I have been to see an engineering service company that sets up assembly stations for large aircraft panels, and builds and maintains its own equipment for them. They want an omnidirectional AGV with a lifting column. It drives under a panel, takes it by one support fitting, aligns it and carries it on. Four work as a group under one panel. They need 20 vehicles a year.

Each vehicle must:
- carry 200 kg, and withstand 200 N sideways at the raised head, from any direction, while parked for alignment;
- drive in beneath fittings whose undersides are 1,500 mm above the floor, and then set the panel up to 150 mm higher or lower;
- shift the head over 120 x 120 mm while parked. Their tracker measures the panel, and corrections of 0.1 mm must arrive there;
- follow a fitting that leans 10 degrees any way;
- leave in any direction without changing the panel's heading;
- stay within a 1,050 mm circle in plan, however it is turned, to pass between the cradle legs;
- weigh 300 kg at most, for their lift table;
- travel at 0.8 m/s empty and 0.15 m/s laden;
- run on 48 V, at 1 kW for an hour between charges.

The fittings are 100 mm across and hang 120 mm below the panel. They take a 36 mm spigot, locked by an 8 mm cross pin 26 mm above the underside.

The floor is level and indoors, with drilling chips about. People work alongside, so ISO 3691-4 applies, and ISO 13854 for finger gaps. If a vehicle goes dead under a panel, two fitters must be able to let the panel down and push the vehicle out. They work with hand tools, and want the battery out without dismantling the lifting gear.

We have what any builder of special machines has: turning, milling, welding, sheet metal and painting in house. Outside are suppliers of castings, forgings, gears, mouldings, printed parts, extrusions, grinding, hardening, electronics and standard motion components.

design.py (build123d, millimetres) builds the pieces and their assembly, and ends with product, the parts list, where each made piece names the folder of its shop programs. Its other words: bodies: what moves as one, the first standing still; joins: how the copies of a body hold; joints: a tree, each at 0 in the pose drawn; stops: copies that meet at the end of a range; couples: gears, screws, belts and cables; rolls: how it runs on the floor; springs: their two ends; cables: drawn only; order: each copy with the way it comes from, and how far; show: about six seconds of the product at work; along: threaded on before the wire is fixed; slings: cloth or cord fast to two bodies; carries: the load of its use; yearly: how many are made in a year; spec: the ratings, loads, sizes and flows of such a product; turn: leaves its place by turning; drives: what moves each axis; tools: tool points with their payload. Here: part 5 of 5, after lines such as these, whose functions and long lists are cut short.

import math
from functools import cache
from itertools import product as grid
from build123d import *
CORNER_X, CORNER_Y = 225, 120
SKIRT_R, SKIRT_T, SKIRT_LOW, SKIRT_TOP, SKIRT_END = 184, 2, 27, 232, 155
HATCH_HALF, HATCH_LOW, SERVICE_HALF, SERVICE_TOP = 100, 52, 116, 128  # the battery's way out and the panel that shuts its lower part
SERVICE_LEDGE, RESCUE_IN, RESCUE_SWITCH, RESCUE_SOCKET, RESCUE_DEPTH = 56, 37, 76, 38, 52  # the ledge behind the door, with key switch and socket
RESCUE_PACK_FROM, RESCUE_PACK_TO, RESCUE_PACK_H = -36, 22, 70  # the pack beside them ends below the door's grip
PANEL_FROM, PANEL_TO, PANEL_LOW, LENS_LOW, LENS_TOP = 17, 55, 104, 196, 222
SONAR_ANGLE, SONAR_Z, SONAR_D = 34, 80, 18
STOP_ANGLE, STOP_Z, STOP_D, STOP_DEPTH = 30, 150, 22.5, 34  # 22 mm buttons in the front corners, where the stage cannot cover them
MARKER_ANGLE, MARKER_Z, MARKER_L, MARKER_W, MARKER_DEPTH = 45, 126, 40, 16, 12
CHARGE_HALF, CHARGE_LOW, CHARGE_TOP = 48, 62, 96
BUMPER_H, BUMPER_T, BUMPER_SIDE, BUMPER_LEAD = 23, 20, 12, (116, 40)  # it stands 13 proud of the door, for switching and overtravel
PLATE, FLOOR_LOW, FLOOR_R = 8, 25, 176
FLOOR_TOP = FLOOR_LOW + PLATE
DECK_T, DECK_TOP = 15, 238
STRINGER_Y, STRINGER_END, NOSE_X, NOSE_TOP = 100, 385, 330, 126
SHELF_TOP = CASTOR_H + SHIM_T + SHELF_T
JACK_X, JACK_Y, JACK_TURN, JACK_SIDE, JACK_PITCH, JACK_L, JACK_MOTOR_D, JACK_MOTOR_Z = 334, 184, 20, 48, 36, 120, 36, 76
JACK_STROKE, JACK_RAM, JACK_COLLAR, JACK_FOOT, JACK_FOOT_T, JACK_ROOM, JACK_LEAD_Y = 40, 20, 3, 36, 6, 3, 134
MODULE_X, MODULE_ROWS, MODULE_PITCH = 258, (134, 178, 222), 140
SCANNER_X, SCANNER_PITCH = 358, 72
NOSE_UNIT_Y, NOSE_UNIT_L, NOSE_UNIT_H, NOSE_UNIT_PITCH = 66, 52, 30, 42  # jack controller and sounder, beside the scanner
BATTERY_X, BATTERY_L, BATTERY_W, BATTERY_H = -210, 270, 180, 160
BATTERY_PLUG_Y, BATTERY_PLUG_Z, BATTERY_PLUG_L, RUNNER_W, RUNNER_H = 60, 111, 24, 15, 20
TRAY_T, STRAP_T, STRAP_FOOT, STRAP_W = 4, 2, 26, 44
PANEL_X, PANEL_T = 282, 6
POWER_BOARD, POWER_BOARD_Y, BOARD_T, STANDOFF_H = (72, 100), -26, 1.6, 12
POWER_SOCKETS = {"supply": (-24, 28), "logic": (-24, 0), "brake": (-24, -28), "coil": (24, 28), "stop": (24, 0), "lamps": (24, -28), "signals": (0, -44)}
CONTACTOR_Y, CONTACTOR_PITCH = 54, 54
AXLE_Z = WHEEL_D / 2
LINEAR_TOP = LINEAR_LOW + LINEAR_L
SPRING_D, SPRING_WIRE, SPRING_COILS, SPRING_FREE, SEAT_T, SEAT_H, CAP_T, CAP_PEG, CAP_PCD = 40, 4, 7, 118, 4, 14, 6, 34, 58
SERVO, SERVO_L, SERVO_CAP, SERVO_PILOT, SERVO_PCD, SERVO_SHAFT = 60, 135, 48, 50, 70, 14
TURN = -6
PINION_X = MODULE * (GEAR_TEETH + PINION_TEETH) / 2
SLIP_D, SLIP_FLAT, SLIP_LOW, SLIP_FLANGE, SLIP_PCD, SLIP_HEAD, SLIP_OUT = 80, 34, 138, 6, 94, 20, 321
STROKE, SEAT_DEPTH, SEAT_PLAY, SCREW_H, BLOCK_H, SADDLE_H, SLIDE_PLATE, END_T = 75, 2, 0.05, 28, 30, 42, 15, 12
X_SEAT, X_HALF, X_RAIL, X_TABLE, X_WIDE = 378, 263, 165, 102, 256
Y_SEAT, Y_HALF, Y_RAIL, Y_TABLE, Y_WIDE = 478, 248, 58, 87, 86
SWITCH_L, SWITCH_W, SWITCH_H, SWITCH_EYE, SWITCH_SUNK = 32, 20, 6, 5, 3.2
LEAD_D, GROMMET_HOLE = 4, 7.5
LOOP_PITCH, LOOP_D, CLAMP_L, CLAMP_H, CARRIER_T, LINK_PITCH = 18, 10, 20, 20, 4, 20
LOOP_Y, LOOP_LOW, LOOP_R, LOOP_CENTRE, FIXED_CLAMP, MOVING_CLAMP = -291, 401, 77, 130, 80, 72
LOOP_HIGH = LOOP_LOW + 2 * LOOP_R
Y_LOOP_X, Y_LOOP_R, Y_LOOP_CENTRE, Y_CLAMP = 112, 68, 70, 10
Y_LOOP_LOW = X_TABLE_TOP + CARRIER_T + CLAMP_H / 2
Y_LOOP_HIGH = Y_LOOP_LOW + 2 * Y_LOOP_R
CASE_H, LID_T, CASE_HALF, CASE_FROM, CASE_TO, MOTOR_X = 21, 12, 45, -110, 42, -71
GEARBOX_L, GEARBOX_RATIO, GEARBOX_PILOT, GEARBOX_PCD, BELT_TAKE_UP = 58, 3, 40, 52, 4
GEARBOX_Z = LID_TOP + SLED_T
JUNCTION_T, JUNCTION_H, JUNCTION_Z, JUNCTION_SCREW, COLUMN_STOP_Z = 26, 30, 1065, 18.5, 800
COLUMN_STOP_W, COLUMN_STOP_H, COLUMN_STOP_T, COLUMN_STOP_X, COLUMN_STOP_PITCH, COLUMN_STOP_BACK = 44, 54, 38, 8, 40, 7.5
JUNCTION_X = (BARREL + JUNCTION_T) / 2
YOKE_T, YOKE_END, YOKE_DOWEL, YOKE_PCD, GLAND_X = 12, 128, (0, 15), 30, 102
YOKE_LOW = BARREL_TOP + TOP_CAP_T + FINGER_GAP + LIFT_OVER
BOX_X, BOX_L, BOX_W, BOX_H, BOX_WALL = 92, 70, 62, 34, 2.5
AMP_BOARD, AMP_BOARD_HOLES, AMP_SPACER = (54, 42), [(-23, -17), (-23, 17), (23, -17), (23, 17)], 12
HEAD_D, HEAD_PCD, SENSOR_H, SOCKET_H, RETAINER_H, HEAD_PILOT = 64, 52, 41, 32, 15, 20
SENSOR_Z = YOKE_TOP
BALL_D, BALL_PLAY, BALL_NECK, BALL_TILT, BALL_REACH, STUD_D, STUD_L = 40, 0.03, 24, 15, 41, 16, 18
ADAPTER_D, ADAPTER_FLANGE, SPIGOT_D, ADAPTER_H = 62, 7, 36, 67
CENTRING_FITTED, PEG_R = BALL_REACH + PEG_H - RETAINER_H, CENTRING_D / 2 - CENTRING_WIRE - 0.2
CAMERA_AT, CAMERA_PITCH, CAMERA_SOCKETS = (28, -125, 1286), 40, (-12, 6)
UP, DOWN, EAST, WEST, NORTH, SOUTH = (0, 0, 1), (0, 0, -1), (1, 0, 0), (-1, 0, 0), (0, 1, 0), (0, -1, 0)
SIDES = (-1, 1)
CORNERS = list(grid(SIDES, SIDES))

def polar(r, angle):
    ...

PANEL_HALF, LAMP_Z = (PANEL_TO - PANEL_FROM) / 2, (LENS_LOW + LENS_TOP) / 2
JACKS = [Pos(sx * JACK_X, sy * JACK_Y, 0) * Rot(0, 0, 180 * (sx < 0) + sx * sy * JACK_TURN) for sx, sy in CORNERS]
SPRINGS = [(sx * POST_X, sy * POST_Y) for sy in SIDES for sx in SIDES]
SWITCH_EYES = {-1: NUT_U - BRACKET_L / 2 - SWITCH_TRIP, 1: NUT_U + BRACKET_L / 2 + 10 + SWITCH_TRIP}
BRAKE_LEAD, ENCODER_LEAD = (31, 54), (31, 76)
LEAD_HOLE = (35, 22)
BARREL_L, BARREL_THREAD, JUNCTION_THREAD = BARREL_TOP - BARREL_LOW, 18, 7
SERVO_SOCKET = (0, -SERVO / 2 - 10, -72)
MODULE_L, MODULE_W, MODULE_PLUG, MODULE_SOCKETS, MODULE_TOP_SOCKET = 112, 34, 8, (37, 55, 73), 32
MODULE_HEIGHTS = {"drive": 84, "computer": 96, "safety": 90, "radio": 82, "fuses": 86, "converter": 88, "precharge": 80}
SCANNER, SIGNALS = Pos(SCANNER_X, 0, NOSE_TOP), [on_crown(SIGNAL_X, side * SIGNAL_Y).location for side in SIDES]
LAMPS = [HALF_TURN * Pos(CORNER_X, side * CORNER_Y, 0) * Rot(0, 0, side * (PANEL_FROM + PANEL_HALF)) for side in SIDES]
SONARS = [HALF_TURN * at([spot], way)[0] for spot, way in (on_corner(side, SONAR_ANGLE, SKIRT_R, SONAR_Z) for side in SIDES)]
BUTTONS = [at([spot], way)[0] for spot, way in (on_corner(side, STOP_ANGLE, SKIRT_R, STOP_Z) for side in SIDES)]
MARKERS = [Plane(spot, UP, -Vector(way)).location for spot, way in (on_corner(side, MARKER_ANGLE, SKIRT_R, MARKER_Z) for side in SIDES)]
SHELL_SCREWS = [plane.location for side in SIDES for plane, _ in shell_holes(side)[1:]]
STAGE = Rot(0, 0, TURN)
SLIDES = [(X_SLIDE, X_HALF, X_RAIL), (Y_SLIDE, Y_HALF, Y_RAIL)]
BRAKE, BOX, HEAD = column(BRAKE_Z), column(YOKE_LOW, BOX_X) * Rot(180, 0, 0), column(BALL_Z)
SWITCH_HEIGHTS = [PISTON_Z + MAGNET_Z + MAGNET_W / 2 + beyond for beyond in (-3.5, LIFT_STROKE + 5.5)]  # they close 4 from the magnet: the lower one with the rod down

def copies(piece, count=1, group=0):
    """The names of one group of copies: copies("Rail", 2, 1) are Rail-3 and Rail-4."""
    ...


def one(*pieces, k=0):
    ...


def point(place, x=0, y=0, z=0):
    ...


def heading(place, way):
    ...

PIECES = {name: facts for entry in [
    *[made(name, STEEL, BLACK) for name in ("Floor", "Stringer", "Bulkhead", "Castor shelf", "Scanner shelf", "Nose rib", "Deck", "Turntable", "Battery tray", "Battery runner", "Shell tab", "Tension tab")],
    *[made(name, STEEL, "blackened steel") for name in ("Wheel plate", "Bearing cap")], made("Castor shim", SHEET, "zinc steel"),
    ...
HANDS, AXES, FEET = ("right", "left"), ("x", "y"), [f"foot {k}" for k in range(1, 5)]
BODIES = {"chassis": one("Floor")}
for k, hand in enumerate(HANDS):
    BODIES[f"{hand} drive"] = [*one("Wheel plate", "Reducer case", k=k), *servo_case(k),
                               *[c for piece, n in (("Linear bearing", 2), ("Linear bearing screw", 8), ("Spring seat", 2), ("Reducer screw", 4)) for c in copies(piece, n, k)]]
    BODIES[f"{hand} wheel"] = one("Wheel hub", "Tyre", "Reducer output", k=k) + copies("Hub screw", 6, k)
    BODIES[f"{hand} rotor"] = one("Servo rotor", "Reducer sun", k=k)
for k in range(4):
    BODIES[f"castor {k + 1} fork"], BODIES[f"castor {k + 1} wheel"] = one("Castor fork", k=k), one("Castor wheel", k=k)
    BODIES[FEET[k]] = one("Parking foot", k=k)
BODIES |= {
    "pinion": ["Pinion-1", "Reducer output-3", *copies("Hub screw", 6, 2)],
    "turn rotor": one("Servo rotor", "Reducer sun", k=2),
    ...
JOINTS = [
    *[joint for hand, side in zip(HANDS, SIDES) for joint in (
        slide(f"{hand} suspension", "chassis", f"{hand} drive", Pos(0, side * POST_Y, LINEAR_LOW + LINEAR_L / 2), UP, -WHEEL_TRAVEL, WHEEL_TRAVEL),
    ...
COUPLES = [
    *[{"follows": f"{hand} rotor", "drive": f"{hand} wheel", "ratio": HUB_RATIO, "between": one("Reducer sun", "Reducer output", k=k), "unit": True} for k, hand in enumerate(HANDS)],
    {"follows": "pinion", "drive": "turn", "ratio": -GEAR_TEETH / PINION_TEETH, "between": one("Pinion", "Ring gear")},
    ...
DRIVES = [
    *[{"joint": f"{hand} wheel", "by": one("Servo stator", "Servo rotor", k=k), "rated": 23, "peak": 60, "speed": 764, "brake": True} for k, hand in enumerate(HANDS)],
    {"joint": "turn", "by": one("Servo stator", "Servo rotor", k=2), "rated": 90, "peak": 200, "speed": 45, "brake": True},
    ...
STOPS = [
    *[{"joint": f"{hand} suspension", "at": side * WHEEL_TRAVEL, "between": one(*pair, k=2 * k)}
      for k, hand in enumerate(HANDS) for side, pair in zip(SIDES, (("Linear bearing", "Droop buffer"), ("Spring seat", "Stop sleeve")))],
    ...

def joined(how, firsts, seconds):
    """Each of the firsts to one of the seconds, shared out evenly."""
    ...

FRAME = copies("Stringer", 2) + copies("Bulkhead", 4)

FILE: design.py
JOINS = [
    # MIG fillet welds on the chassis, spot welds on the skirts
    *joined("weld", FRAME + copies("Battery runner", 2), ["Floor-1"]), *joined("weld", FRAME, ["Deck-1"]), *joined("weld", copies("Stringer", 2), ["Scanner shelf-1"]),
    *joined("weld", copies("Bulkhead", 4) + copies("Castor shelf", 4), copies("Stringer", 2) * 4), *joined("weld", copies("Castor shelf", 4), copies("Bulkhead", 4)),
    *joined("weld", copies("Nose rib", 2) * 2, copies("Stringer", 2)), *joined("weld", copies("Skirt tab", 8), one("Front skirt", "Rear skirt")),
    *joined("glue", copies("Bumper", 2), one("Front skirt", "Rear skirt")), *joined("glue", copies("Corner panel", 2), ["Rear skirt-1"]),
    *joined("glue", copies("Lamp lens", 2), copies("Corner panel", 2)), *joined("glue", copies("Lamp strip", 2), copies("Corner panel", 2)),
    *joined("glue", copies("Door magnet", 4), ["Door-1"]), *joined("magnet", copies("Door magnet", 4), ["Rear skirt-1"]),    *joined("glue", copies("Pack magnet", 4), ["Rescue battery-1"]), *joined("magnet", copies("Pack magnet", 4), ["Service panel-1"]),
    *joined("glue", copies("Battery pad", 8), one("Battery tray", "Battery strap")), *joined("press", copies("Standoff", 4), ["Electronics panel-1"]),
    *joined("press", copies("Spring seat", 4), copies("Linear bearing", 4)), *joined("press", copies("Stop sleeve", 4) + copies("Droop buffer", 4), copies("Wheel post", 4) * 2),
    *joined("glue", copies("Tyre", 2), copies("Wheel hub", 2)), *joined("snap", copies("Screw clip", 2), copies("Ball screw", 2)), *joined("press", copies("Clinch nut", 4), ["Rear skirt-1"]),
    *joined("press", copies("Drive pin", 2), ["X base-1"]), *joined("press", copies("Drive bush", 2), ["Slip ring rotor-1"]), *joined("press", copies("Drive bush", 2), copies("Drive pin", 2)),
    *joined("clamp", copies("Reducer sun", 3) + ["Lift gearbox sun-1"], copies("Servo rotor", 4)),
    *joined("clamp", copies("Coupling", 2), copies("Ball screw", 2)), *joined("clamp", copies("Coupling", 2), copies("Slide servo rotor", 2)),
    *joined("press", copies("Floating bearing inner", 2), copies("Ball screw", 2)),
    *joined("press", copies("Stage dowel", 2), copies("Bearer", 2)), *joined("press", copies("Y base dowel", 2), ["X table-1"]),
    *joined("press", copies("Case dowel", 2), ["Belt case-1"]), ["Yoke dowel-1", "Neck-1", "press"],
    ["Guide bush-1", "Rod guide-1", "press"], ["Wiper-1", "Top cap-1", "press"], ["Rod bush-1", "Top cap-1", "glue"],
    *joined("press", copies("Barrel dowel", 2), ["Thrust housing-1"]),
    *joined("press", copies("Grommet", 5), one("X motor plate", "Y motor plate", "Y table", "Yoke", "Y table")),
    *joined("glue", one("Foot buffer", "Head buffer"), one("Thrust housing", "Rod bush")),
    *[join for axis in "XY" for join in joined("glue", copies(f"{axis} bellows", 2), one(f"{axis} end plate", f"{axis} motor plate")) + joined("glue", copies(f"{axis} bellows", 2), copies(f"{axis} apron", 2))],
]


def put(what, way=UP, travel=80, frame=Location()):
    return {"put": what, "from": heading(frame, way), "travel": travel}


def group(name, steps, way=UP, travel=80, frame=Location()):
    return [{"group": name, "steps": steps}, put([f"@{name}"], way, travel, frame)]


def first(what):
    return {"put": what}


def servo_steps(k, way, travel=40):
    return [put(one("Servo stator", "Servo brake and encoder", "Servo rotor", k=k), way, travel), put(copies("Motor screw", 4, k), way, SERVO_L + travel)]


def wheel_drive_steps(k):
    out, inward = (0, SIDES[k], 0), (0, -SIDES[k], 0)
    these = lambda piece, n=2: copies(piece, n, k)
    return [*group(f"{HANDS[k]} drive", [
        first(one("Wheel plate", k=k)), put(these("Linear bearing"), out, 10), put(these("Linear bearing screw", 8), inward, 32), put(these("Spring seat"), UP, 10),
        put(one("Reducer case", "Reducer sun", "Reducer output", k=k), inward, 60), put(these("Reducer screw", 4), inward, 22), *servo_steps(k, inward),
        put(these("Wheel post"), UP, 130), put(these("Droop buffer"), DOWN, 10), put(these("Stop sleeve"), UP, 60),
        *group(f"{HANDS[k]} wheel", [first(one("Wheel hub", k=k)), put(one("Tyre", k=k), out, 55)], out, 30), put(these("Hub screw", 6), out, 30)], out, 300),
        put(these("Post screw"), DOWN, 25)]


def slide_steps(k, table):
    axis, frame = AXES[k].upper(), SLIDES[k][0]
    these, step = lambda piece, n=1: copies(piece, n, k), lambda what, way=UP, travel=80: put(what, way, travel, frame)
    halves = lambda names, ways, travel: [step(names[n * len(names) // 2:(n + 1) * len(names) // 2], way, travel) for n, way in enumerate(ways)]
    return [
        step(these("Rail", 2)), step(these("Rail screw", 16)), step(these("Guide block", 4), EAST, 360),
        step(these("Limit switch", 2)), step(these("Switch screw", 4)),
        *group(f"{axis} spindle", [
            first(one("Ball screw", "Ball nut", k=k)), step(these("Nut bracket"), WEST, 330), step(these("Nut screw", 6), EAST, 22),
            step(these("Fixed housing"), WEST, 60), step(one("Fixed bearing inner", "Fixed bearing outer", k=k), WEST, 55), step(these("Bearing cap"), WEST, 40),
            step(these("Bearing cap screw", 4), WEST, 15), step(these("Slide lock nut"), WEST, 40), step(these("Coupling"), WEST, 20),
            step(one("Floating bearing inner", "Floating bearing outer", k=k), EAST, 20), step(these("Screw clip"), UP, 20), step(these("Floating housing"), EAST, 25)]),
        step(these("Housing screw", 4)), step(copies(f"{axis} saddle", 2)), *table, step(these("Block screw", 16) + these("Bracket screw", 4)),
        step(copies(f"{axis} apron", 2), UP, 100), *halves(these("Apron end screw", 4), (EAST, WEST), 10), *halves(these("Apron side screw", 4), (NORTH, SOUTH), 10),
        *[s for n, (plate, out, inward) in enumerate((("motor plate", WEST, EAST), ("end plate", EAST, WEST))) for s in group(f"{axis} {plate}", [
            first(one(f"{axis} {plate}")), step([these("Buffer post", 2)[n], *these("Grommet")[n:]], inward, 15), step([these("Buffer", 2)[n]], inward, 15)], out, 100, frame)],
        *halves(these("End plate screw", 8), (WEST, EAST), 20),
        step(one("Slide servo stator", "Slide servo brake and encoder", "Slide servo rotor", k=k), WEST, 40), step(copies("Motor screw", 4, 4 + k), WEST, SERVO_L + 15),
        step(copies(f"{axis} bellows", 2), UP, 80)]


def corner_steps(k):
    frame = LAMPS[k]
    return [*group(f"lamp {k + 1}", [first(one("Corner panel", k=k)), put(one("Lamp strip", k=k), EAST, 20, frame), put(one("Lamp lens", k=k), EAST, 15, frame)], WEST, 20, frame),
            put(one("Sonar", k=k), UP, 30, SONARS[k]), put(one("Sonar nut", k=k), DOWN, 30, SONARS[k])]


def shell_steps(k):
    out = (0, SIDES[k], 0)
    return [*group(f"{HANDS[k]} shell", [first([f"{HANDS[k].title()} shell-1"]), put(one("Signal lamp", k=k), UP, 20, SIGNALS[k]), put(one("Lamp nut", k=k), DOWN, 20, SIGNALS[k])], out, 330),
            put(copies("Shell sleeve", 2, k), UP, 10, SHELL_SCREWS[2 * k]), put(copies("Shell screw", 2, k), UP, 15, SHELL_SCREWS[2 * k])]


# The slip ring is plugged while the chassis is still open on all sides, and shell and door go on last.
ORDER = [
    first(["Floor-1"]), put(copies("Stringer", 2) + copies("Battery runner", 2)), put(copies("Bulkhead", 4)), put(copies("Castor shelf", 4) + ["Scanner shelf-1"], UP, 130), put(["Deck-1", *copies("Nose rib", 2)]),
    put(copies("Castor shim", 4), DOWN, 110), *[put(one("Castor plate", "Castor fork", "Castor wheel", k=k), DOWN, 110) for k in range(4)], put(copies("Castor screw", 16), DOWN, 115),
    *[put(one("Parking jack", "Parking foot", k=k), DOWN, 90) for k in range(4)], put(copies("Parking jack screw", 16), DOWN, 90),
    put(one("Slewing inner ring", "Slewing outer ring")), put(copies("Slewing screw", 12)),
    put(one("Slip ring stator", "Slip ring rotor"), UP, 140), put(copies("Slip ring screw", 4), UP, 140), put(copies("Drive bush", 2), UP, 15),
    put(one("Reducer case", "Reducer sun", "Reducer output", k=2), DOWN, 270), put(copies("Reducer screw", 4, 2), DOWN, 230), *servo_steps(2, DOWN, 200),
    *wheel_drive_steps(0), *wheel_drive_steps(1), put(copies("Spring", 4), UP, 100), put(copies("Spring cap", 4)), put(copies("Spring cap screw", 12)),
    put(copies("Guard post", 3)), put(["Gear guard-1"], UP, 120), put(copies("Cover sleeve", 3)), put(copies("Cover screw", 3)), put(["Pinion-1"]), put(copies("Hub screw", 6, 2)),
    put(copies("Servo drive", 6) + one("Motion computer", "Safety controller", "Radio", "Fuse block", "Converter", "Pre-charge unit"), UP, 130), put(["Laser scanner-1"], EAST),
    put(one("Jack controller", "Sounder"), EAST), put(copies("Module screw", 26), UP, 12), {"put": copies("Module screw", 30)[26:], "path": [[0, 0, 50], [60, 0, 0]]},
    *group("panel", [first(["Electronics panel-1"]), put(copies("Standoff", 4), DOWN, 20), put(one("Power board", "Contactor")), put(copies("Board screw", 4) + copies("Contactor screw", 2), UP, 10)], UP, 210),
    put(copies("Panel screw", 4), UP, 12),
    *group("front skirt", [first(["Front skirt-1"]), put(copies("Skirt tab", 4), UP, 210), put(["Bumper-1"], DOWN, 30),
                           *[put(one(piece, k=k), way, 40, BUTTONS[k]) for k in range(2) for piece, way in (("Stop button", UP), ("Button nut", DOWN))],
                           *[step for k, place in enumerate(MARKERS) for step in (put(one("Marker lamp", k=k), UP, 15, place), put(one("Lamp nut", k=k + 2), DOWN, 15, place))]], EAST, 280),
    *group("rear skirt", [first(["Rear skirt-1"]), put(copies("Clinch nut", 4), EAST, 10), put(copies("Skirt tab", 4, 1), UP, 210), put(["Bumper-2"], DOWN, 30), *corner_steps(0), *corner_steps(1)], WEST, 280),
    put(copies("Skirt screw", 8), UP, 15), *[put(copies("Shell tab", 2, k), (0, side, 0), 60) for k, side in enumerate(SIDES)], put(copies("Shell tab screw", 4), UP, 15), put(copies("Shell post", 8)), put(copies("Shell pad", 8)),
    *group("battery", [first(["Battery tray-1"]), put(copies("Battery pad", 4), UP, 40), put(["Battery-1"]),
                       *group("strap", [first(["Battery strap-1"]), put(copies("Battery pad", 4, 1), DOWN, 200)], UP, 190), put(copies("Strap screw", 4))], WEST, 400),
    put(copies("Tray screw", 2), UP, 15),
    *group("service panel", [first(["Service panel-1"]), put(["Charge contacts-1"], EAST, 10), put(copies("Contact screw", 2), WEST, 12),
                             put(one("Rescue switch", "Rescue socket"), UP, 55), put(["Button nut-3", "Lamp nut-5"], DOWN, 55),
                             *group("rescue pack", [first(["Rescue battery-1"]), put(copies("Pack magnet", 4), DOWN, 10)])], WEST, 70), put(copies("Service screw", 4), WEST, 12),
    put(["Ring gear-1"], UP, 100), put(["Turntable-1"]), put(copies("Turntable screw", 12)),
    put(copies("Bearer", 2)), *group("X base", [first(["X base-1"]), put(copies("Drive pin", 2), DOWN, 20)]), put(copies("Stage dowel", 2) + copies("Stage bolt", 8), UP, 90),
    put(["Cable tray-1"], SOUTH, 20, STAGE), put(copies("Carrier screw", 4), SOUTH, 140, STAGE),
    *slide_steps(0, [put(["X table-1"])]),
    put(copies("Y base dowel", 2)), put(["Y base-1"]), put(copies("Y base screw", 8)),
    *slide_steps(1, group("column foot", [first(["Y table-1"]), put(one("Screw brake body", "Screw brake disc"), DOWN, 10), put(copies("Brake screw", 3), DOWN, 32),
                                          put(one("Screw encoder body", "Screw encoder hub"), DOWN, 10), put(copies("Encoder screw", 2), DOWN, 15), put(["Grommet-3", "Grommet-5"])])),
    put(one("Cable bracket", "Chain trough", "Foot bracket"), UP, 15), put(copies("Carrier screw", 2, 2), SOUTH, 150, STAGE), put(copies("Trough screw", 2) + copies("Foot bracket screw", 2), UP, 15),
    put(["X chain-1", *copies("X chain end", 2)], EAST, 200, STAGE), put(["Y chain-1", *copies("Y chain end", 2)], EAST, 60, STAGE), put(copies("Clamp screw", 6), UP, 28),
    put(["Belt case-1"]), put(copies("Case dowel", 2)),

    *group("cylinder", [
        first(one("Lift screw", "Lift nut")), put(["Lift rod-1"], UP, 480), put(["Nut set screw-1"], EAST, 10, STAGE),
        put(["Piston-1"], DOWN, 150), {"put": one("Guide ring", "Piston magnet"), "in_place": "opened"},
        *group("thrust housing", [first(["Thrust housing-1"]), put(["Foot buffer-1", *copies("Barrel dowel", 2)], UP, 20)], DOWN, 120),
        put(one("Thrust bearing inner", "Thrust bearing outer"), DOWN, 110), put(["Lift lock nut-1"], DOWN, 90), put(["Barrel-1"], UP, 520),
        put(["Case lid-1"], DOWN, 90), put(copies("Barrel foot screw", 4), DOWN, 50),
        put(copies("Cylinder switch", 2) + copies("Slot nut", 2), UP, BARREL_L), put(copies("Switch set screw", 2), NORTH, 10, STAGE),
        *group("top cap", [first(["Top cap-1"]), put(["Rod bush-1"], DOWN, 30), put(["Head buffer-1"], DOWN, 10), put(["Wiper-1"]),
                           *group("rod guide", [first(["Rod guide-1"]), put(["Guide bush-1"], UP, 55)], DOWN, 10), put(copies("Guide screw", 2))]),
        put(copies("Top cap screw", 4)), put(["Junction box-1"], EAST, 10, STAGE), put(copies("Junction screw", 2), EAST, 35, STAGE),
        *group("sled", [first(["Gearbox sled-1"]), put(one("Lift gearbox case", "Lift gearbox sun", "Lift gearbox output"), UP, 45), put(copies("Gearbox screw", 4), DOWN, 22),
                        put(["Motor key-1"], NORTH, 10, STAGE), put(["Motor pulley-1"], DOWN, 30), put(["Pulley screw-1"], NORTH, 15, STAGE)], UP, 45),
        put(["Screw key-1"], NORTH, 10, STAGE), put(["Belt-1"], DOWN, 70), put(["Screw pulley-1"], DOWN, 75), put(["Pulley screw-2"], NORTH, 15, STAGE),
        put(["Tension tab-1"], WEST, 10, STAGE), put([*copies("Tension tab screw", 2), "Jack screw-1"], WEST, 20, STAGE), put(copies("Sled screw", 4), UP, 25)]),
    *[{"put": copies("Case screw", 6)[k::2], "path": [[0, 0, 50], heading(STAGE, (0, 300 * side, 0))]} for k, side in enumerate(SIDES)],
    *servo_steps(3, UP), put(["Column stop-1"], NORTH, 10, STAGE), put(copies("Column stop screw", 2), NORTH, 45, STAGE), put(["Guide rod-1"], UP, 500),
    *group("head", [
        first(["Neck-1"]), put(["Yoke dowel-1"]), put(["Yoke-1"]), put([*copies("Yoke screw", 4), "Grommet-4"]), put(["Force sensor-1"]), put(copies("Sensor screw", 4), DOWN, 50),
        put(copies("Board spacer", 4), DOWN, 10), put(["Amplifier board-1"], DOWN, 10), put(copies("Board screw", 4, 1), DOWN, 10),
        *group("amplifier box", [first(["Amplifier box-1"]), put(["Gland-1"], DOWN, 15), put(["Gland nut-1"], UP, 40)], DOWN, 30), put(copies("Box screw", 4), DOWN, 45)]),
    put(["Guide rod screw-1"]),
    put(["Socket-1"]), put(["Ball seal-1"]), put(["Ball pin-1"]), put(["Retainer-1"]), put(copies("Retainer screw", 4)), put(["Centring spring-1"]), put(["Adapter-1"]),
    put(["Camera arm-1"], SOUTH, 20, STAGE), put(copies("Arm screw", 2), SOUTH, 12, STAGE), put(["Camera-1"]), put(copies("Arm screw", 2, 1), DOWN, 12),
    *shell_steps(0), *shell_steps(1), *group("door", [first(["Door-1"]), put(copies("Door magnet", 4), EAST, 10)], WEST, 40),
]

# ---------------------------------------------------------------- wiring
BEND = 3.3  # of a cable's diameter
INNER, OUTER, MODULE_TOP = MODULE_X - MODULE_L / 2 - MODULE_PLUG, MODULE_X + MODULE_L / 2 + MODULE_PLUG, MODULE_X + MODULE_TOP_SOCKET
NEAR, MIDDLE, FAR = MODULE_ROWS
LOW, MID, HIGH = (SHELF_TOP + z for z in MODULE_SOCKETS)
PLUG_Z = {name: SHELF_TOP + high + MODULE_PLUG for name, high in MODULE_HEIGHTS.items()}
STUD_Z, LANE = FLOOR_TOP + PANEL_T + 60, DECK_TOP + 4
LIFT_PLUG = (MOTOR_X, -SERVO_SOCKET[1], GEARBOX_Z + GEARBOX_L - SERVO_SOCKET[2])
CAMERA_PLUGS = [(CAMERA_AT[0] + x, CAMERA_AT[1] - 30, CAMERA_AT[2] + 18) for x in CAMERA_SOCKETS]
RESCUE_X, NOSE_PLUG_Z = RESCUE_IN - CORNER_X - SKIRT_R, NOSE_TOP + NOSE_UNIT_H
JUNCTION_PLUG, AMP_Z = JUNCTION_Z - JUNCTION_H / 2 - 10, YOKE_LOW - AMP_SPACER
BATTERY_PLUG = (BATTERY_X - (BATTERY_L + BATTERY_PLUG_L) / 2, BATTERY_PLUG_Y, FLOOR_TOP + RUNNER_H + TRAY_T + BATTERY_PLUG_Z)
Y_CHAIN_EXITS = {1: -36, 2: -48}  # where the lift's cable and the trunk turn toward the column
OVER_HATCH = 236  # whatever crosses the rear end lies above the battery's way out


def cable(d, *legs, finish="black rubber"):
    """A leg is a body and the corners of the way on it, which on the stage count in the stage's frame. Each corner is rounded."""
    on_stage = ("turntable", "x carriage", "y carriage", "rod")
    corners = [(body, Vector(p).rotate(Axis.Z, TURN * (body in on_stage))) for body, points in legs for p in points]
    ways = [(b - a).normalized() for (_, a), (_, b) in zip(corners, corners[1:])]
    marks = []
    for (body, p), a, b in zip(corners, ways[:1] + ways, ways + ways[-1:]):
        lead = BEND * d * (b - a).length / (b + a).length
        marks += [(body, p - a * lead, a), (body, p + b * lead, b)]
    kept = marks[:1] + [mark for last, mark in zip(marks, marks[1:]) if (mark[1] - last[1]).length > 1]
    return {"d": d, "finish": finish, "through": [[body, [round(v, 1) for v in p], [round(v, 3) for v in way]] for body, p, way in kept]}


def wire(d, *points):
    return cable(d, ("chassis", points))


def jumper(d, sx, start, end):
    """From one unit's outer socket to its neighbour's."""
    x = OUTER + BEND * d
    return wire(d, (sx * OUTER, *start), (sx * x, *start), (sx * x, *end), (sx * OUTER, *end))


def from_board(socket, height, aside=0):
    x, y = POWER_SOCKETS[socket]
    return [(PANEL_X + x, POWER_BOARD_Y + y + aside, z) for z in (FLOOR_TOP + PANEL_T + STANDOFF_H + BOARD_T, height)]


def in_corner(sx, side, angle, z, *radii):
    return [(sx * (CORNER_X + x), side * (CORNER_Y + y), z) for x, y in (polar(r, angle) for r in radii)]


def at_lamp(side, z=LAMP_Z):
    return in_corner(-1, side, PANEL_FROM + PANEL_HALF, z, 145, SKIRT_R - SKIRT_T - 8)


def at_sonar(side, z=SONAR_Z):
    """Its plug is angled, to clear the jack."""
    return [*in_corner(-1, side, SONAR_ANGLE - 10, z, SKIRT_R - 20), *in_corner(-1, side, SONAR_ANGLE - 3, z, SKIRT_R - 22)]


def at_marker(side, z=MARKER_Z):
    return in_corner(1, side, MARKER_ANGLE, z, 160, SKIRT_R - MARKER_DEPTH)


def jack_lead(sx, side):
    """Through the bulkhead, from the rear over the wheel's motor, then through the stringer and forward to the controller."""
    lane, z = -NOSE_UNIT_Y - 13 + 3.5 * side, NOSE_TOP + 15 - 4 * sx
    start = [point(JACKS[CORNERS.index((sx, side))], -JACK_L, 0, JACK_MOTOR_Z), (sx * 196, side * JACK_LEAD_Y, JACK_MOTOR_Z), (sx * 130, side * JACK_LEAD_Y, JACK_MOTOR_Z)]
    inward = [(120, side * 88, 96)] if sx > 0 else [(-60, side * 116, 122), (84, side * 116, 122), (118, side * 88, 122)]
    return wire(5, *start, *inward, *[(228, 88, z)] * (side > 0), (228, lane, z), (SCANNER_X - 22, lane, z))


def from_rescue(z):
    """Out of the key switch toward the service panel."""
    return [(RESCUE_X - 10, -RESCUE_SWITCH, z), (-400, -RESCUE_SWITCH, z)]


def at_button(side, z=STOP_Z):
    return in_corner(1, side, STOP_ANGLE, z, 136, SKIRT_R - STOP_DEPTH)


def to_safety(dx, dy, z):
    """Down into the safety controller's top socket."""
    return [(MODULE_TOP + dx, dy - MIDDLE, z), (MODULE_TOP + dx, dy - MIDDLE, PLUG_Z["safety"])]


def battery_lead(side):
    """Up from the battery's plug, over the deck and down to the fuse block."""
    (x, y, z), lane, drop = Vector(BATTERY_PLUG) + Vector(5 * side, 0, 12), NEAR - 5 * side, OUTER + BEND * 8
    return wire(8, (x, y, z), (x, y, LANE + 2), (x, lane, LANE + 2), (drop, lane, LANE + 2), (drop, lane, HIGH), (OUTER, lane, HIGH))


def chain_bend(centre, low, radius):
    """The way round a chain's bend, as (along, height): its lower and its upper half."""
    corners = [(centre + u, low + radius + z) for u, z in (polar(radius / math.cos(math.radians(15)), angle) for angle in range(-75, 90, 30))]
    return corners[:3], corners[3:]


def rolling(k, *onward):
    """From the slip ring through the bearer's arch, up to the tray and through the X chain."""
    x, y, (lower, upper) = (k - 0.5) * LOOP_PITCH, LOOP_Y + (k - 1) * LOOP_PITCH, chain_bend(LOOP_CENTRE, LOOP_LOW, LOOP_R)
    return [("turntable", [(x, -SLIP_HEAD, SLIP_OUT), (x, y, SLIP_OUT), (x, y, LOOP_LOW), *[(u, y, z) for u, z in lower]]), ("x carriage", [*[(u, y, z) for u, z in upper], *onward])]


def to_column(k, *onward):
    """Over the Y motor, down beside the Y slide and through the Y chain."""
    y, out, (lower, upper) = LOOP_Y + (k - 1) * LOOP_PITCH, (1.5 - k) * LOOP_PITCH, chain_bend(Y_LOOP_CENTRE, Y_LOOP_LOW, Y_LOOP_R)
    x, over = Y_LOOP_X - out, LOOP_HIGH + 3
    return [*rolling(k, (4 - out, y, LOOP_HIGH), (4 - out, out - 196, over), (x, out - 196, over), (x, -100, Y_LOOP_LOW), *[(x, u, z) for u, z in lower]),
            ("y carriage", [*[(x, u, z) for u, z in upper], (x, Y_CHAIN_EXITS[k], Y_LOOP_HIGH), *onward])]


def limit_leads(k, body, *onward):
    """From the far switch to the near one, and through the motor plate into the motor's plug."""
    half = SLIDES[k][1]
    seat, (side, high), lane = (X_SEAT, Y_SEAT)[k], LEAD_HOLE, -32
    on_slide = lambda points: [(-b, a, seat + z) if k else (a, b, seat + z) for a, b, z in points]
    near, far = (eye + way * (SWITCH_L - 2 * SWITCH_EYE) for way, eye in SWITCH_EYES.items())
    beside = lambda u: [(u, -SWITCH_W / 2, 4), (u, lane, 4)]
    return [cable(3, (body, on_slide(beside(far) + beside(near + 8)[::-1]))),
            cable(LEAD_D, (body, on_slide([(near, -SWITCH_W / 2, 4), (near, lane, 4.5), (42 - half, lane, 4.5), (20 - half, -side, high), (-half - 40, -side, high), *onward])))]


def under(place, *depths):
    """Points on the axis of a button, below the shell."""
    return [point(place, z=-depth) for depth in depths]


# 48 V: the battery (30 Ah, 60 A) feeds the fuse block on 2 x 10 mm2. Its 40 A fuse feeds the contactor, and that the two banks of drives (10 A, 30 A peak
#   on the motor's side; 35 A from the battery at most) on 10 mm2; each bank has its own return to the minus bar, and 2 x 4 mm2 from drive to drive.
#   The pre-charge unit bridges the contactor with 22 ohm (2.4 A); only when the drives have reached nine tenths of the battery's voltage does the contactor close.
#   One 10 A fuse feeds the converter, another the jack controller, which has a lead to each jack (1.2 A, with encoder and switches).
#   The charge contacts (30 A) go to the battery's charge port, which is dead until it finds a charger.
# 24 V: the converter (10 A) feeds the power board, which fuses it for computer, safety controller and radio (2.3 A), for the drives' logic and
#   the motors' six brakes (3 A), for the warning devices, and for the contactor's coil. The screw brake (0.75 A) is fed by the safety controller.
# Warning: three outputs of the computer switch, on the power board, the right lamps, the left lamps and the sounder. All three warn for 2 s before a start;
#   the lamps flash in motion, on one side before a turn and fast at a fault, and the sounder pulses in reverse and while the jacks run.
# Motors: each has its own drive and one hybrid cable for phases (2.5 mm2), brake and encoder. Right rear bank: X, right wheel, Y.
#   Left rear bank: turntable, left wheel, lift. X, Y and lift pass the slip ring. The screw brake has its own pair in the trunk,
#   and the slides' limit switches reach their drives through the motors' cables.
# Stop: the three buttons, the safety edges, the scanner and the sonars are inputs of the safety controller; the column's button reaches it through the trunk
#   and the slip ring. It has the drives ramp down (stop category 1). At standstill, or after 0.8 s, it switches their torque off and drops the two force-guided
#   relays of the power board, which in series hold the contactor's coil and the brakes' supply. A lit button on the rear slope resets it, provided that
#   the relays' break contacts and the contactor's mirror contact have closed.
# Signals: the computer's bus runs to the drives and the jack controller, and its trunk (24 V and Ethernet) through the slip ring and the junction box to the camera.
#   The safety bus joins the safety controller to the drives, the jack controller and, in the trunk, the junction box, which takes the cylinder switches,
#   the screw's encoder and the force sensor's amplifier (2.5 V at no load, so that a broken lead shows). The radio is on the computer.
# Rescue: a fused 24 V pack is plugged in behind the door, and the key switch, while it is held, changes over to it past battery, fuses, relays and controllers.
#   To the left it opens the lift's two brakes, and the load sinks at some 5 mm/s against the 2 ohm that its dead drive puts across the motor. To the right it has the jack controller
#   draw the feet in and opens the wheels' brakes, and some 100 N push the vehicle. A rod without load is wound down its braked screw by its flats, with guide rod and loops undone.
#   The screw brake's pair passes a speed relay in the junction box, which shuts the brake above 40 mm/s and keeps it shut until the key is let go: with a broken belt the load stops within 5 mm, and each further turn of the key lets it down by another such step.
# Leads to the shell's halves, the skirts and the service panel have plugs. The ties that hold the cables to the chassis are left out
CABLES = [
    # 48 V
    *[battery_lead(side) for side in SIDES],
    wire(8, Vector(BATTERY_PLUG) - Vector(BATTERY_PLUG_L / 2, 0), (-396, *BATTERY_PLUG[1:]), (-396, 40, CHARGE_TOP + 4)),
    wire(5, (INNER, NEAR, MID), (176, NEAR, MID), (176, FAR, MID), (INNER, FAR, MID)),
    wire(5, (MODULE_TOP - 4, FAR, PLUG_Z["precharge"]), (MODULE_TOP - 4, FAR, 260), *[(x, CONTACTOR_Y - 10, z) for x, z in ((306, 260), (306, STUD_Z - 4), (PANEL_X + 4, STUD_Z - 4))]),
    wire(8, (MODULE_TOP, NEAR, PLUG_Z["fuses"]), (MODULE_TOP, NEAR, 236), (PANEL_X, CONTACTOR_Y + 10, 236), (PANEL_X, CONTACTOR_Y + 10, STUD_Z)),
    *[wire(8, (PANEL_X + 4 * s, CONTACTOR_Y - 10, STUD_Z), (PANEL_X + 4 * s, CONTACTOR_Y - 10, 252), (250, s * 160, 252), (-349, s * 160, 252), (-349, s * NEAR, HIGH), (-OUTER, s * NEAR, HIGH)) for s in SIDES],
    wire(8, (INNER, NEAR, HIGH), (120, NEAR, HIGH), (60, NEAR, 204), (-60, NEAR, 204), (-120, NEAR, HIGH), (-INNER, NEAR, HIGH)),
    wire(8, (INNER, NEAR, LOW), (124, NEAR, LOW), (124, -NEAR, LOW), (60, -NEAR, 130), (-60, -NEAR, 130), (-120, -NEAR, LOW), (-INNER, -NEAR, LOW)),
    *[jumper(8, -1, (s * a, LOW), (s * b, HIGH)) for s in SIDES for a, b in ((NEAR, MIDDLE), (MIDDLE, FAR))],
    jumper(8, 1, (NEAR, LOW), (MIDDLE, HIGH)),
    wire(5, (OUTER, NEAR, MID), (398, NEAR, MID), (398, -52, 176), (SCANNER_X, -52, 176), (SCANNER_X, -52, NOSE_PLUG_Z)),
    *[jack_lead(sx, side) for sx, side in CORNERS],
    # 24 V
    wire(6, *from_board("supply", 232), (258, 130, 232), (MODULE_TOP, MIDDLE, 232), (MODULE_TOP, MIDDLE, PLUG_Z["converter"])),
    wire(5, *from_board("logic", 236), (MODULE_TOP + 6, -NEAR, 236), (MODULE_TOP + 6, -NEAR, PLUG_Z["computer"])),
    wire(5, *from_board("brake", LANE), (245, -147, LANE), (5 - MODULE_TOP, -147, LANE), (5 - MODULE_TOP, -NEAR, PLUG_Z["drive"])),
    wire(4, *from_board("coil", 72), (PANEL_X + 11, CONTACTOR_Y - 17, 72)),
    wire(5, *from_board("stop", 232), (318, -60, 232), (318, -150, 232), *to_safety(0, 0, 232)),
    wire(4, *from_board("lamps", 262), (200, -174, 262), (-300, -174, 262), at_lamp(-1, 246)[0], *at_lamp(-1, LAMP_Z + 2)),
    wire(4, *at_lamp(-1, LAMP_Z - 2)[::-1], (-384, -112, OVER_HATCH), (-384, 112, OVER_HATCH), *at_lamp(1)),
    *[wire(3, *from_board("lamps", 84, 5 * s), (391, 40 * s - 54, 84), (391, s * 150, 84), (372, s * 214, MARKER_Z - 6), in_corner(1, s, MARKER_ANGLE - 6, MARKER_Z, 160)[0], *at_marker(s)) for s in SIDES],
    wire(3, *from_board("lamps", 112, 9), (321, -20, 112), (321, 84, 136), (SCANNER_X - 8, NOSE_UNIT_Y + 14, 136)),
    wire(3, *from_board("signals", 230), (MODULE_TOP - 4, -NEAR, 230), (MODULE_TOP - 4, -NEAR, PLUG_Z["computer"])),
    # Rescue: pack to socket, socket to switch, and on to the brake terminals of the wheels' and the lift's drives, the jack controller and the screw brake's pair
    wire(4, (RESCUE_X, -RESCUE_SOCKET, SERVICE_TOP + 4), (RESCUE_X, -RESCUE_SOCKET, 160), (RESCUE_X, -RESCUE_PACK_TO, 160)),
    wire(5, *[(RESCUE_X, -y, z) for y, z in ((RESCUE_SOCKET, SERVICE_TOP - 16), (RESCUE_SOCKET, 84), (RESCUE_SWITCH - 10, 84))]),
    wire(4, *from_rescue(88), (-400, -136, 88), (-366, -MIDDLE, MID), (-OUTER, -MIDDLE, MID)),
    wire(4, *from_rescue(110), (-403, -50, 110), (-403, 126, 110), (-366, MIDDLE - 3, MID), (-OUTER, MIDDLE - 3, MID)),
    wire(4, (-OUTER, MIDDLE + 3, MID), (-360, MIDDLE + 3, MID), (-360, FAR, MID - 3), (-OUTER, FAR, MID - 3)),
    wire(4, *from_rescue(80), (-400, -114, 80), (-204, -114, JACK_MOTOR_Z), *[(x, 7 - JACK_LEAD_Y, JACK_MOTOR_Z) for x in (-182, -140)],
         (-64, -114, 129), (84, -114, 129), (118, -86, 129), (228, -44, 129), (312, -44, 139), (SCANNER_X - 22, -49, 139)),
    # Motors in the vehicle, and the slip ring's feeds
    *[cable(10, ("chassis", [(-INNER, s * MIDDLE, HIGH), (0, s * MIDDLE, HIGH), (0, s * 80, HIGH)]), (f"{hand} drive", [(0, s * 80, AXLE_Z - SERVO_SOCKET[1])])) for hand, s in zip(HANDS, SIDES)],
    wire(10, (-INNER, NEAR, MID), (90, NEAR, MID), (90, 0, 103), (PINION_X + SERVO_SOCKET[1], 0, 103)),
    wire(LOOP_D, (-INNER, -NEAR, MID), (-14, -NEAR, MID), (-14, -SLIP_FLAT, MID)),
    *[wire(LOOP_D, (-INNER, s * FAR, LOW), (-176, s * FAR, LOW), (-128, s * 160, LOW), (14, s * 160, LOW), (14, s * SLIP_FLAT, LOW)) for s in SIDES],
    wire(LOOP_D, (INNER, -NEAR, MID), (105, -NEAR, MID), (105, 0, MID), (SLIP_FLAT, 0, MID)),
    # Bus and safe torque off
    wire(5, (INNER, -NEAR, HIGH), (120, -NEAR, HIGH), (60, -NEAR, 204), (-60, -NEAR, 204), (-120, -NEAR, HIGH), (-INNER, -NEAR, HIGH)),
    wire(5, (INNER, -MIDDLE, MID), (-INNER, -MIDDLE, MID)),
    *[wire(5, *[(dx - MODULE_TOP, s * y, z) for dx, y, z in ((-5, a, PLUG_Z["drive"]), (-5, a, 224), (5, b, 224), (5, b, PLUG_Z["drive"]))]) for s in SIDES for a, b in ((NEAR, MIDDLE), (MIDDLE, FAR))],
    wire(5, (-OUTER, -NEAR, MID), (-371, -NEAR, MID), (-371, -114, OVER_HATCH), (-371, 114, OVER_HATCH), (-371, NEAR, MID), (-OUTER, NEAR, MID)),
    jumper(5, 1, (-NEAR, LOW), (-MIDDLE, LOW)),
    wire(5, (INNER, -NEAR, LOW), (176, -NEAR, LOW), (176, -FAR, LOW), (INNER, -FAR, LOW)),
    *[wire(5, (x, -80, NOSE_PLUG_Z), (x, -80, HIGH), (x, -row, HIGH), (OUTER, -row, HIGH)) for x, row in ((SCANNER_X - 2, NEAR), (SCANNER_X + 6, MIDDLE))],
    # Stop circuit and the vehicle's sensors
    wire(5, (SCANNER_X - 14, -30, 178), (SCANNER_X - 14, -110, MID), (SCANNER_X - 14, 4 - MIDDLE, MID), (OUTER, 4 - MIDDLE, MID)),
    wire(4, *at_button(1)[::-1], at_button(1, 252)[0], at_button(-1, 252)[0], *at_button(-1, STOP_Z + 4)),
    wire(4, *at_button(-1, STOP_Z - 4)[::-1], (OUTER, -MIDDLE - 5, STOP_Z - 4)),
    wire(4, (INNER, -MIDDLE, LOW + 5), (90, -MIDDLE, LOW + 5), (90, -12, LOW + 5), (SLIP_FLAT, -12, LOW + 5)),
    wire(3, (PANEL_X + 20, CONTACTOR_Y, 80), (313, CONTACTOR_Y, 80), (313, CONTACTOR_Y, 225), (313, -MIDDLE - 5, 225), *to_safety(6, -5, 225)),
    wire(3, (MODULE_TOP + 6, FAR, PLUG_Z["precharge"]), (MODULE_TOP + 6, FAR, 266), *to_safety(6, 5, 266)),
    wire(3, (CORNER_X + SKIRT_R, *BUMPER_LEAD), (396, *BUMPER_LEAD), (396, BUMPER_LEAD[0], 135), (396, -120, 135), (360, -MIDDLE - 4, MID), (OUTER, -MIDDLE - 4, MID)),
    wire(3, *[(x, -BUMPER_LEAD[0], z) for x, z in ((-CORNER_X - SKIRT_R, BUMPER_LEAD[1]), (-394, BUMPER_LEAD[1]), (-394, LANE))], (-200, -133, LANE), (182, -133, LANE),
         (182, -133, 212), (182, -MIDDLE, 212), (182, -MIDDLE, HIGH), (INNER, -MIDDLE, HIGH)),
    wire(3, *at_sonar(1)[::-1], (-378, 135, 90), (-378, 120, OVER_HATCH), (-378, -120, OVER_HATCH), (-378, -135, 90), *at_sonar(-1, SONAR_Z + 3)),
    wire(3, *at_sonar(-1, SONAR_Z - 3)[::-1], (-385, -140, 80), (-385, -124, 248), (-200, -140, 248), (140, -140, 248), (180, -140, 270), *to_safety(-6, 5, 270)),
    wire(3, *under(SIGNALS[0], 16, 28), (-330, -196, 228), (-250, -186, 262), (190, -186, 266), *to_safety(-6, -5, 266)),
    wire(3, *under(SIGNALS[1], 16, 28), (-372, 120, OVER_HATCH + 8), (-372, -120, OVER_HATCH + 8), *under(SIGNALS[0], 28, 16)),
    # Stage: X motor, Y motor, lift motor, trunk
    cable(LOOP_D, ("turntable", [(-1.5 * LOOP_PITCH, -SLIP_HEAD, SLIP_OUT), (-1.5 * LOOP_PITCH, -228, SLIP_OUT), (-130, -228, 368), (-300, -228, 368), (-347, -120, X_SEAT + SCREW_H), (-347, SERVO_SOCKET[1], X_SEAT + SCREW_H)])),
    cable(LOOP_D, *rolling(0, (-82, LOOP_Y - LOOP_PITCH, LOOP_HIGH), (-82, -332, 424), (0, -332, 424), (0, -332, Y_SEAT + SCREW_H + SERVO_SOCKET[1]))),
    cable(LOOP_D, *to_column(1, (52, Y_CHAIN_EXITS[1], 665), (52, 84, 690), (MOTOR_X, 84, LIFT_PLUG[2]), LIFT_PLUG)),
    cable(LOOP_D, *to_column(2, (40, Y_CHAIN_EXITS[2], Y_LOOP_HIGH), (40, Y_CHAIN_EXITS[2], 690), (40, 20, 720), (40, 20, 980), (JUNCTION_X, 20, JUNCTION_PLUG))),
    *limit_leads(0, "turntable", (-337, -35, SCREW_H)), *limit_leads(1, "x carriage", (-315, -35, -8), (-332, -25, -8), (-332, -10, -8)),
    # Column: screw brake and encoder, switches, stop button, the loops that follow the rod, and the force sensor
    cable(LEAD_D, ("y carriage", [(BRAKE_LEAD[0], 28, 534), (*BRAKE_LEAD, 534), (*BRAKE_LEAD, 600), (35, 28, 680), (35, 27, JUNCTION_Z - JUNCTION_H / 2)])),
    cable(LEAD_D, ("y carriage", [(16, 16, 523), (ENCODER_LEAD[0], 31, 523), (*ENCODER_LEAD, 523), (*ENCODER_LEAD, 590), (33, 33, 690), (33, 33, 990), (54, 30, 1025), (54, 27, JUNCTION_Z - JUNCTION_H / 2)])),
    *[cable(3, ("y carriage", [(16, 31, z + 14), (16, 31, rise), (16, 44, rise + 10), (x, 44, end), (x, 30, end)])) for z, rise, end, x in zip(SWITCH_HEIGHTS, (1022, 1068), (1056, 1076), (52, 42))],
    cable(LEAD_D, ("y carriage", [(0, 38, COLUMN_STOP_Z + COLUMN_STOP_H / 2), (0, 35, 1000), (0, 56, JUNCTION_Z), (JUNCTION_X, 56, JUNCTION_Z), (JUNCTION_X, 30, JUNCTION_Z)])),
    cable(14, ("y carriage", [(JUNCTION_X, 0, JUNCTION_PLUG), (JUNCTION_X, 0, 745)]), ("rod", [(140, 0, 745), (140, 0, 900), (GLAND_X, 0, 1040), (GLAND_X, 0, AMP_Z - BOARD_T)])),
    *[cable(5, ("y carriage", [(JUNCTION_X, y, JUNCTION_PLUG), (JUNCTION_X + 10, y, low + 40), (85, y, low)]),
            ("rod", [(118, y, low + 40), (116, y - 24, 1090), (plug[0], -174, 1190), (plug[0], -174, plug[2]), plug]), finish="dark grey rubber") for plug, y, low in zip(CAMERA_PLUGS, (-17, -24), (830, 812))],
    cable(LEAD_D, ("rod", [(HEAD_D / 2 + 8, 0, SENSOR_Z + 26), (BOX_X - 10, 0, SENSOR_Z + 26), (BOX_X - 10, 0, AMP_Z)])),
]

product = {
    "name": "Omnidirectional AGV with cross slide and lifting column",
    "yearly": 20,
    "pieces": PIECES,
    "bodies": BODIES,
    "joins": JOINS,
    "joints": JOINTS,
    "stops": STOPS,
    "couples": COUPLES,
    "drives": DRIVES,
    "tools": [{"on": "Adapter-1", "at": point(HEAD, z=BALL_REACH + ADAPTER_H), "payload_kg": 200}],
    "rolls": {"along": list(EAST), "wheels": [*[[f"{hand} wheel", f"Tyre-{k + 1}"] for k, hand in enumerate(HANDS)], *[[f"castor {k} wheel", f"Castor wheel-{k}"] for k in range(1, 5)]]},
    "springs": [*[{"copy": f"Spring-{k + 1}", "from": [f"{HANDS[k // 2]} drive", [*spot, LINEAR_TOP + SEAT_T]], "to": ["chassis", [*spot, DECK_TOP]]} for k, spot in enumerate(SPRINGS)],
                {"copy": "Centring spring-1", "from": ["rod", point(HEAD, z=RETAINER_H)], "to": ["ball", point(HEAD, z=RETAINER_H + CENTRING_FITTED)]}],
    "slings": [*[[name, "turntable", "x carriage"] for name in copies("X bellows", 2)], *[[name, "x carriage", "y carriage"] for name in copies("Y bellows", 2)]],
    "cables": CABLES,
    "order": ORDER,
    "show": [{"move": {"roll": 500}, "seconds": 1.2}, {"move": {"turn": 96, **dict.fromkeys(FEET, FLOOR_LOW)}, "seconds": 1.2}, {"move": {"x": 70, "y": -70}, "seconds": 0.8}, {"move": {"lift": 380}, "seconds": 1.4},
             {"move": {"x": -70, "y": 70, "seat.tilt": 10}, "seconds": 1.2}, {"move": {"lift": 0, "x": 0, "y": 0, "seat.tilt": 0}, "seconds": 1.2},
             {"move": {"turn": 0, **dict.fromkeys(FEET, 0)}, "seconds": 0.8}, {"move": {"roll": 1000}, "seconds": 0.8}],
    "carries": [{"on": ["Adapter-1"], "newtons": 1962}],
    "spec": {"size": [None, None, 1340], "grams": 250000, "volts": 48, "watts": 1000, "loads": [{"on": "Adapter-1", "newtons": 200, "way": list(way)} for way in (EAST, NORTH)]},
}
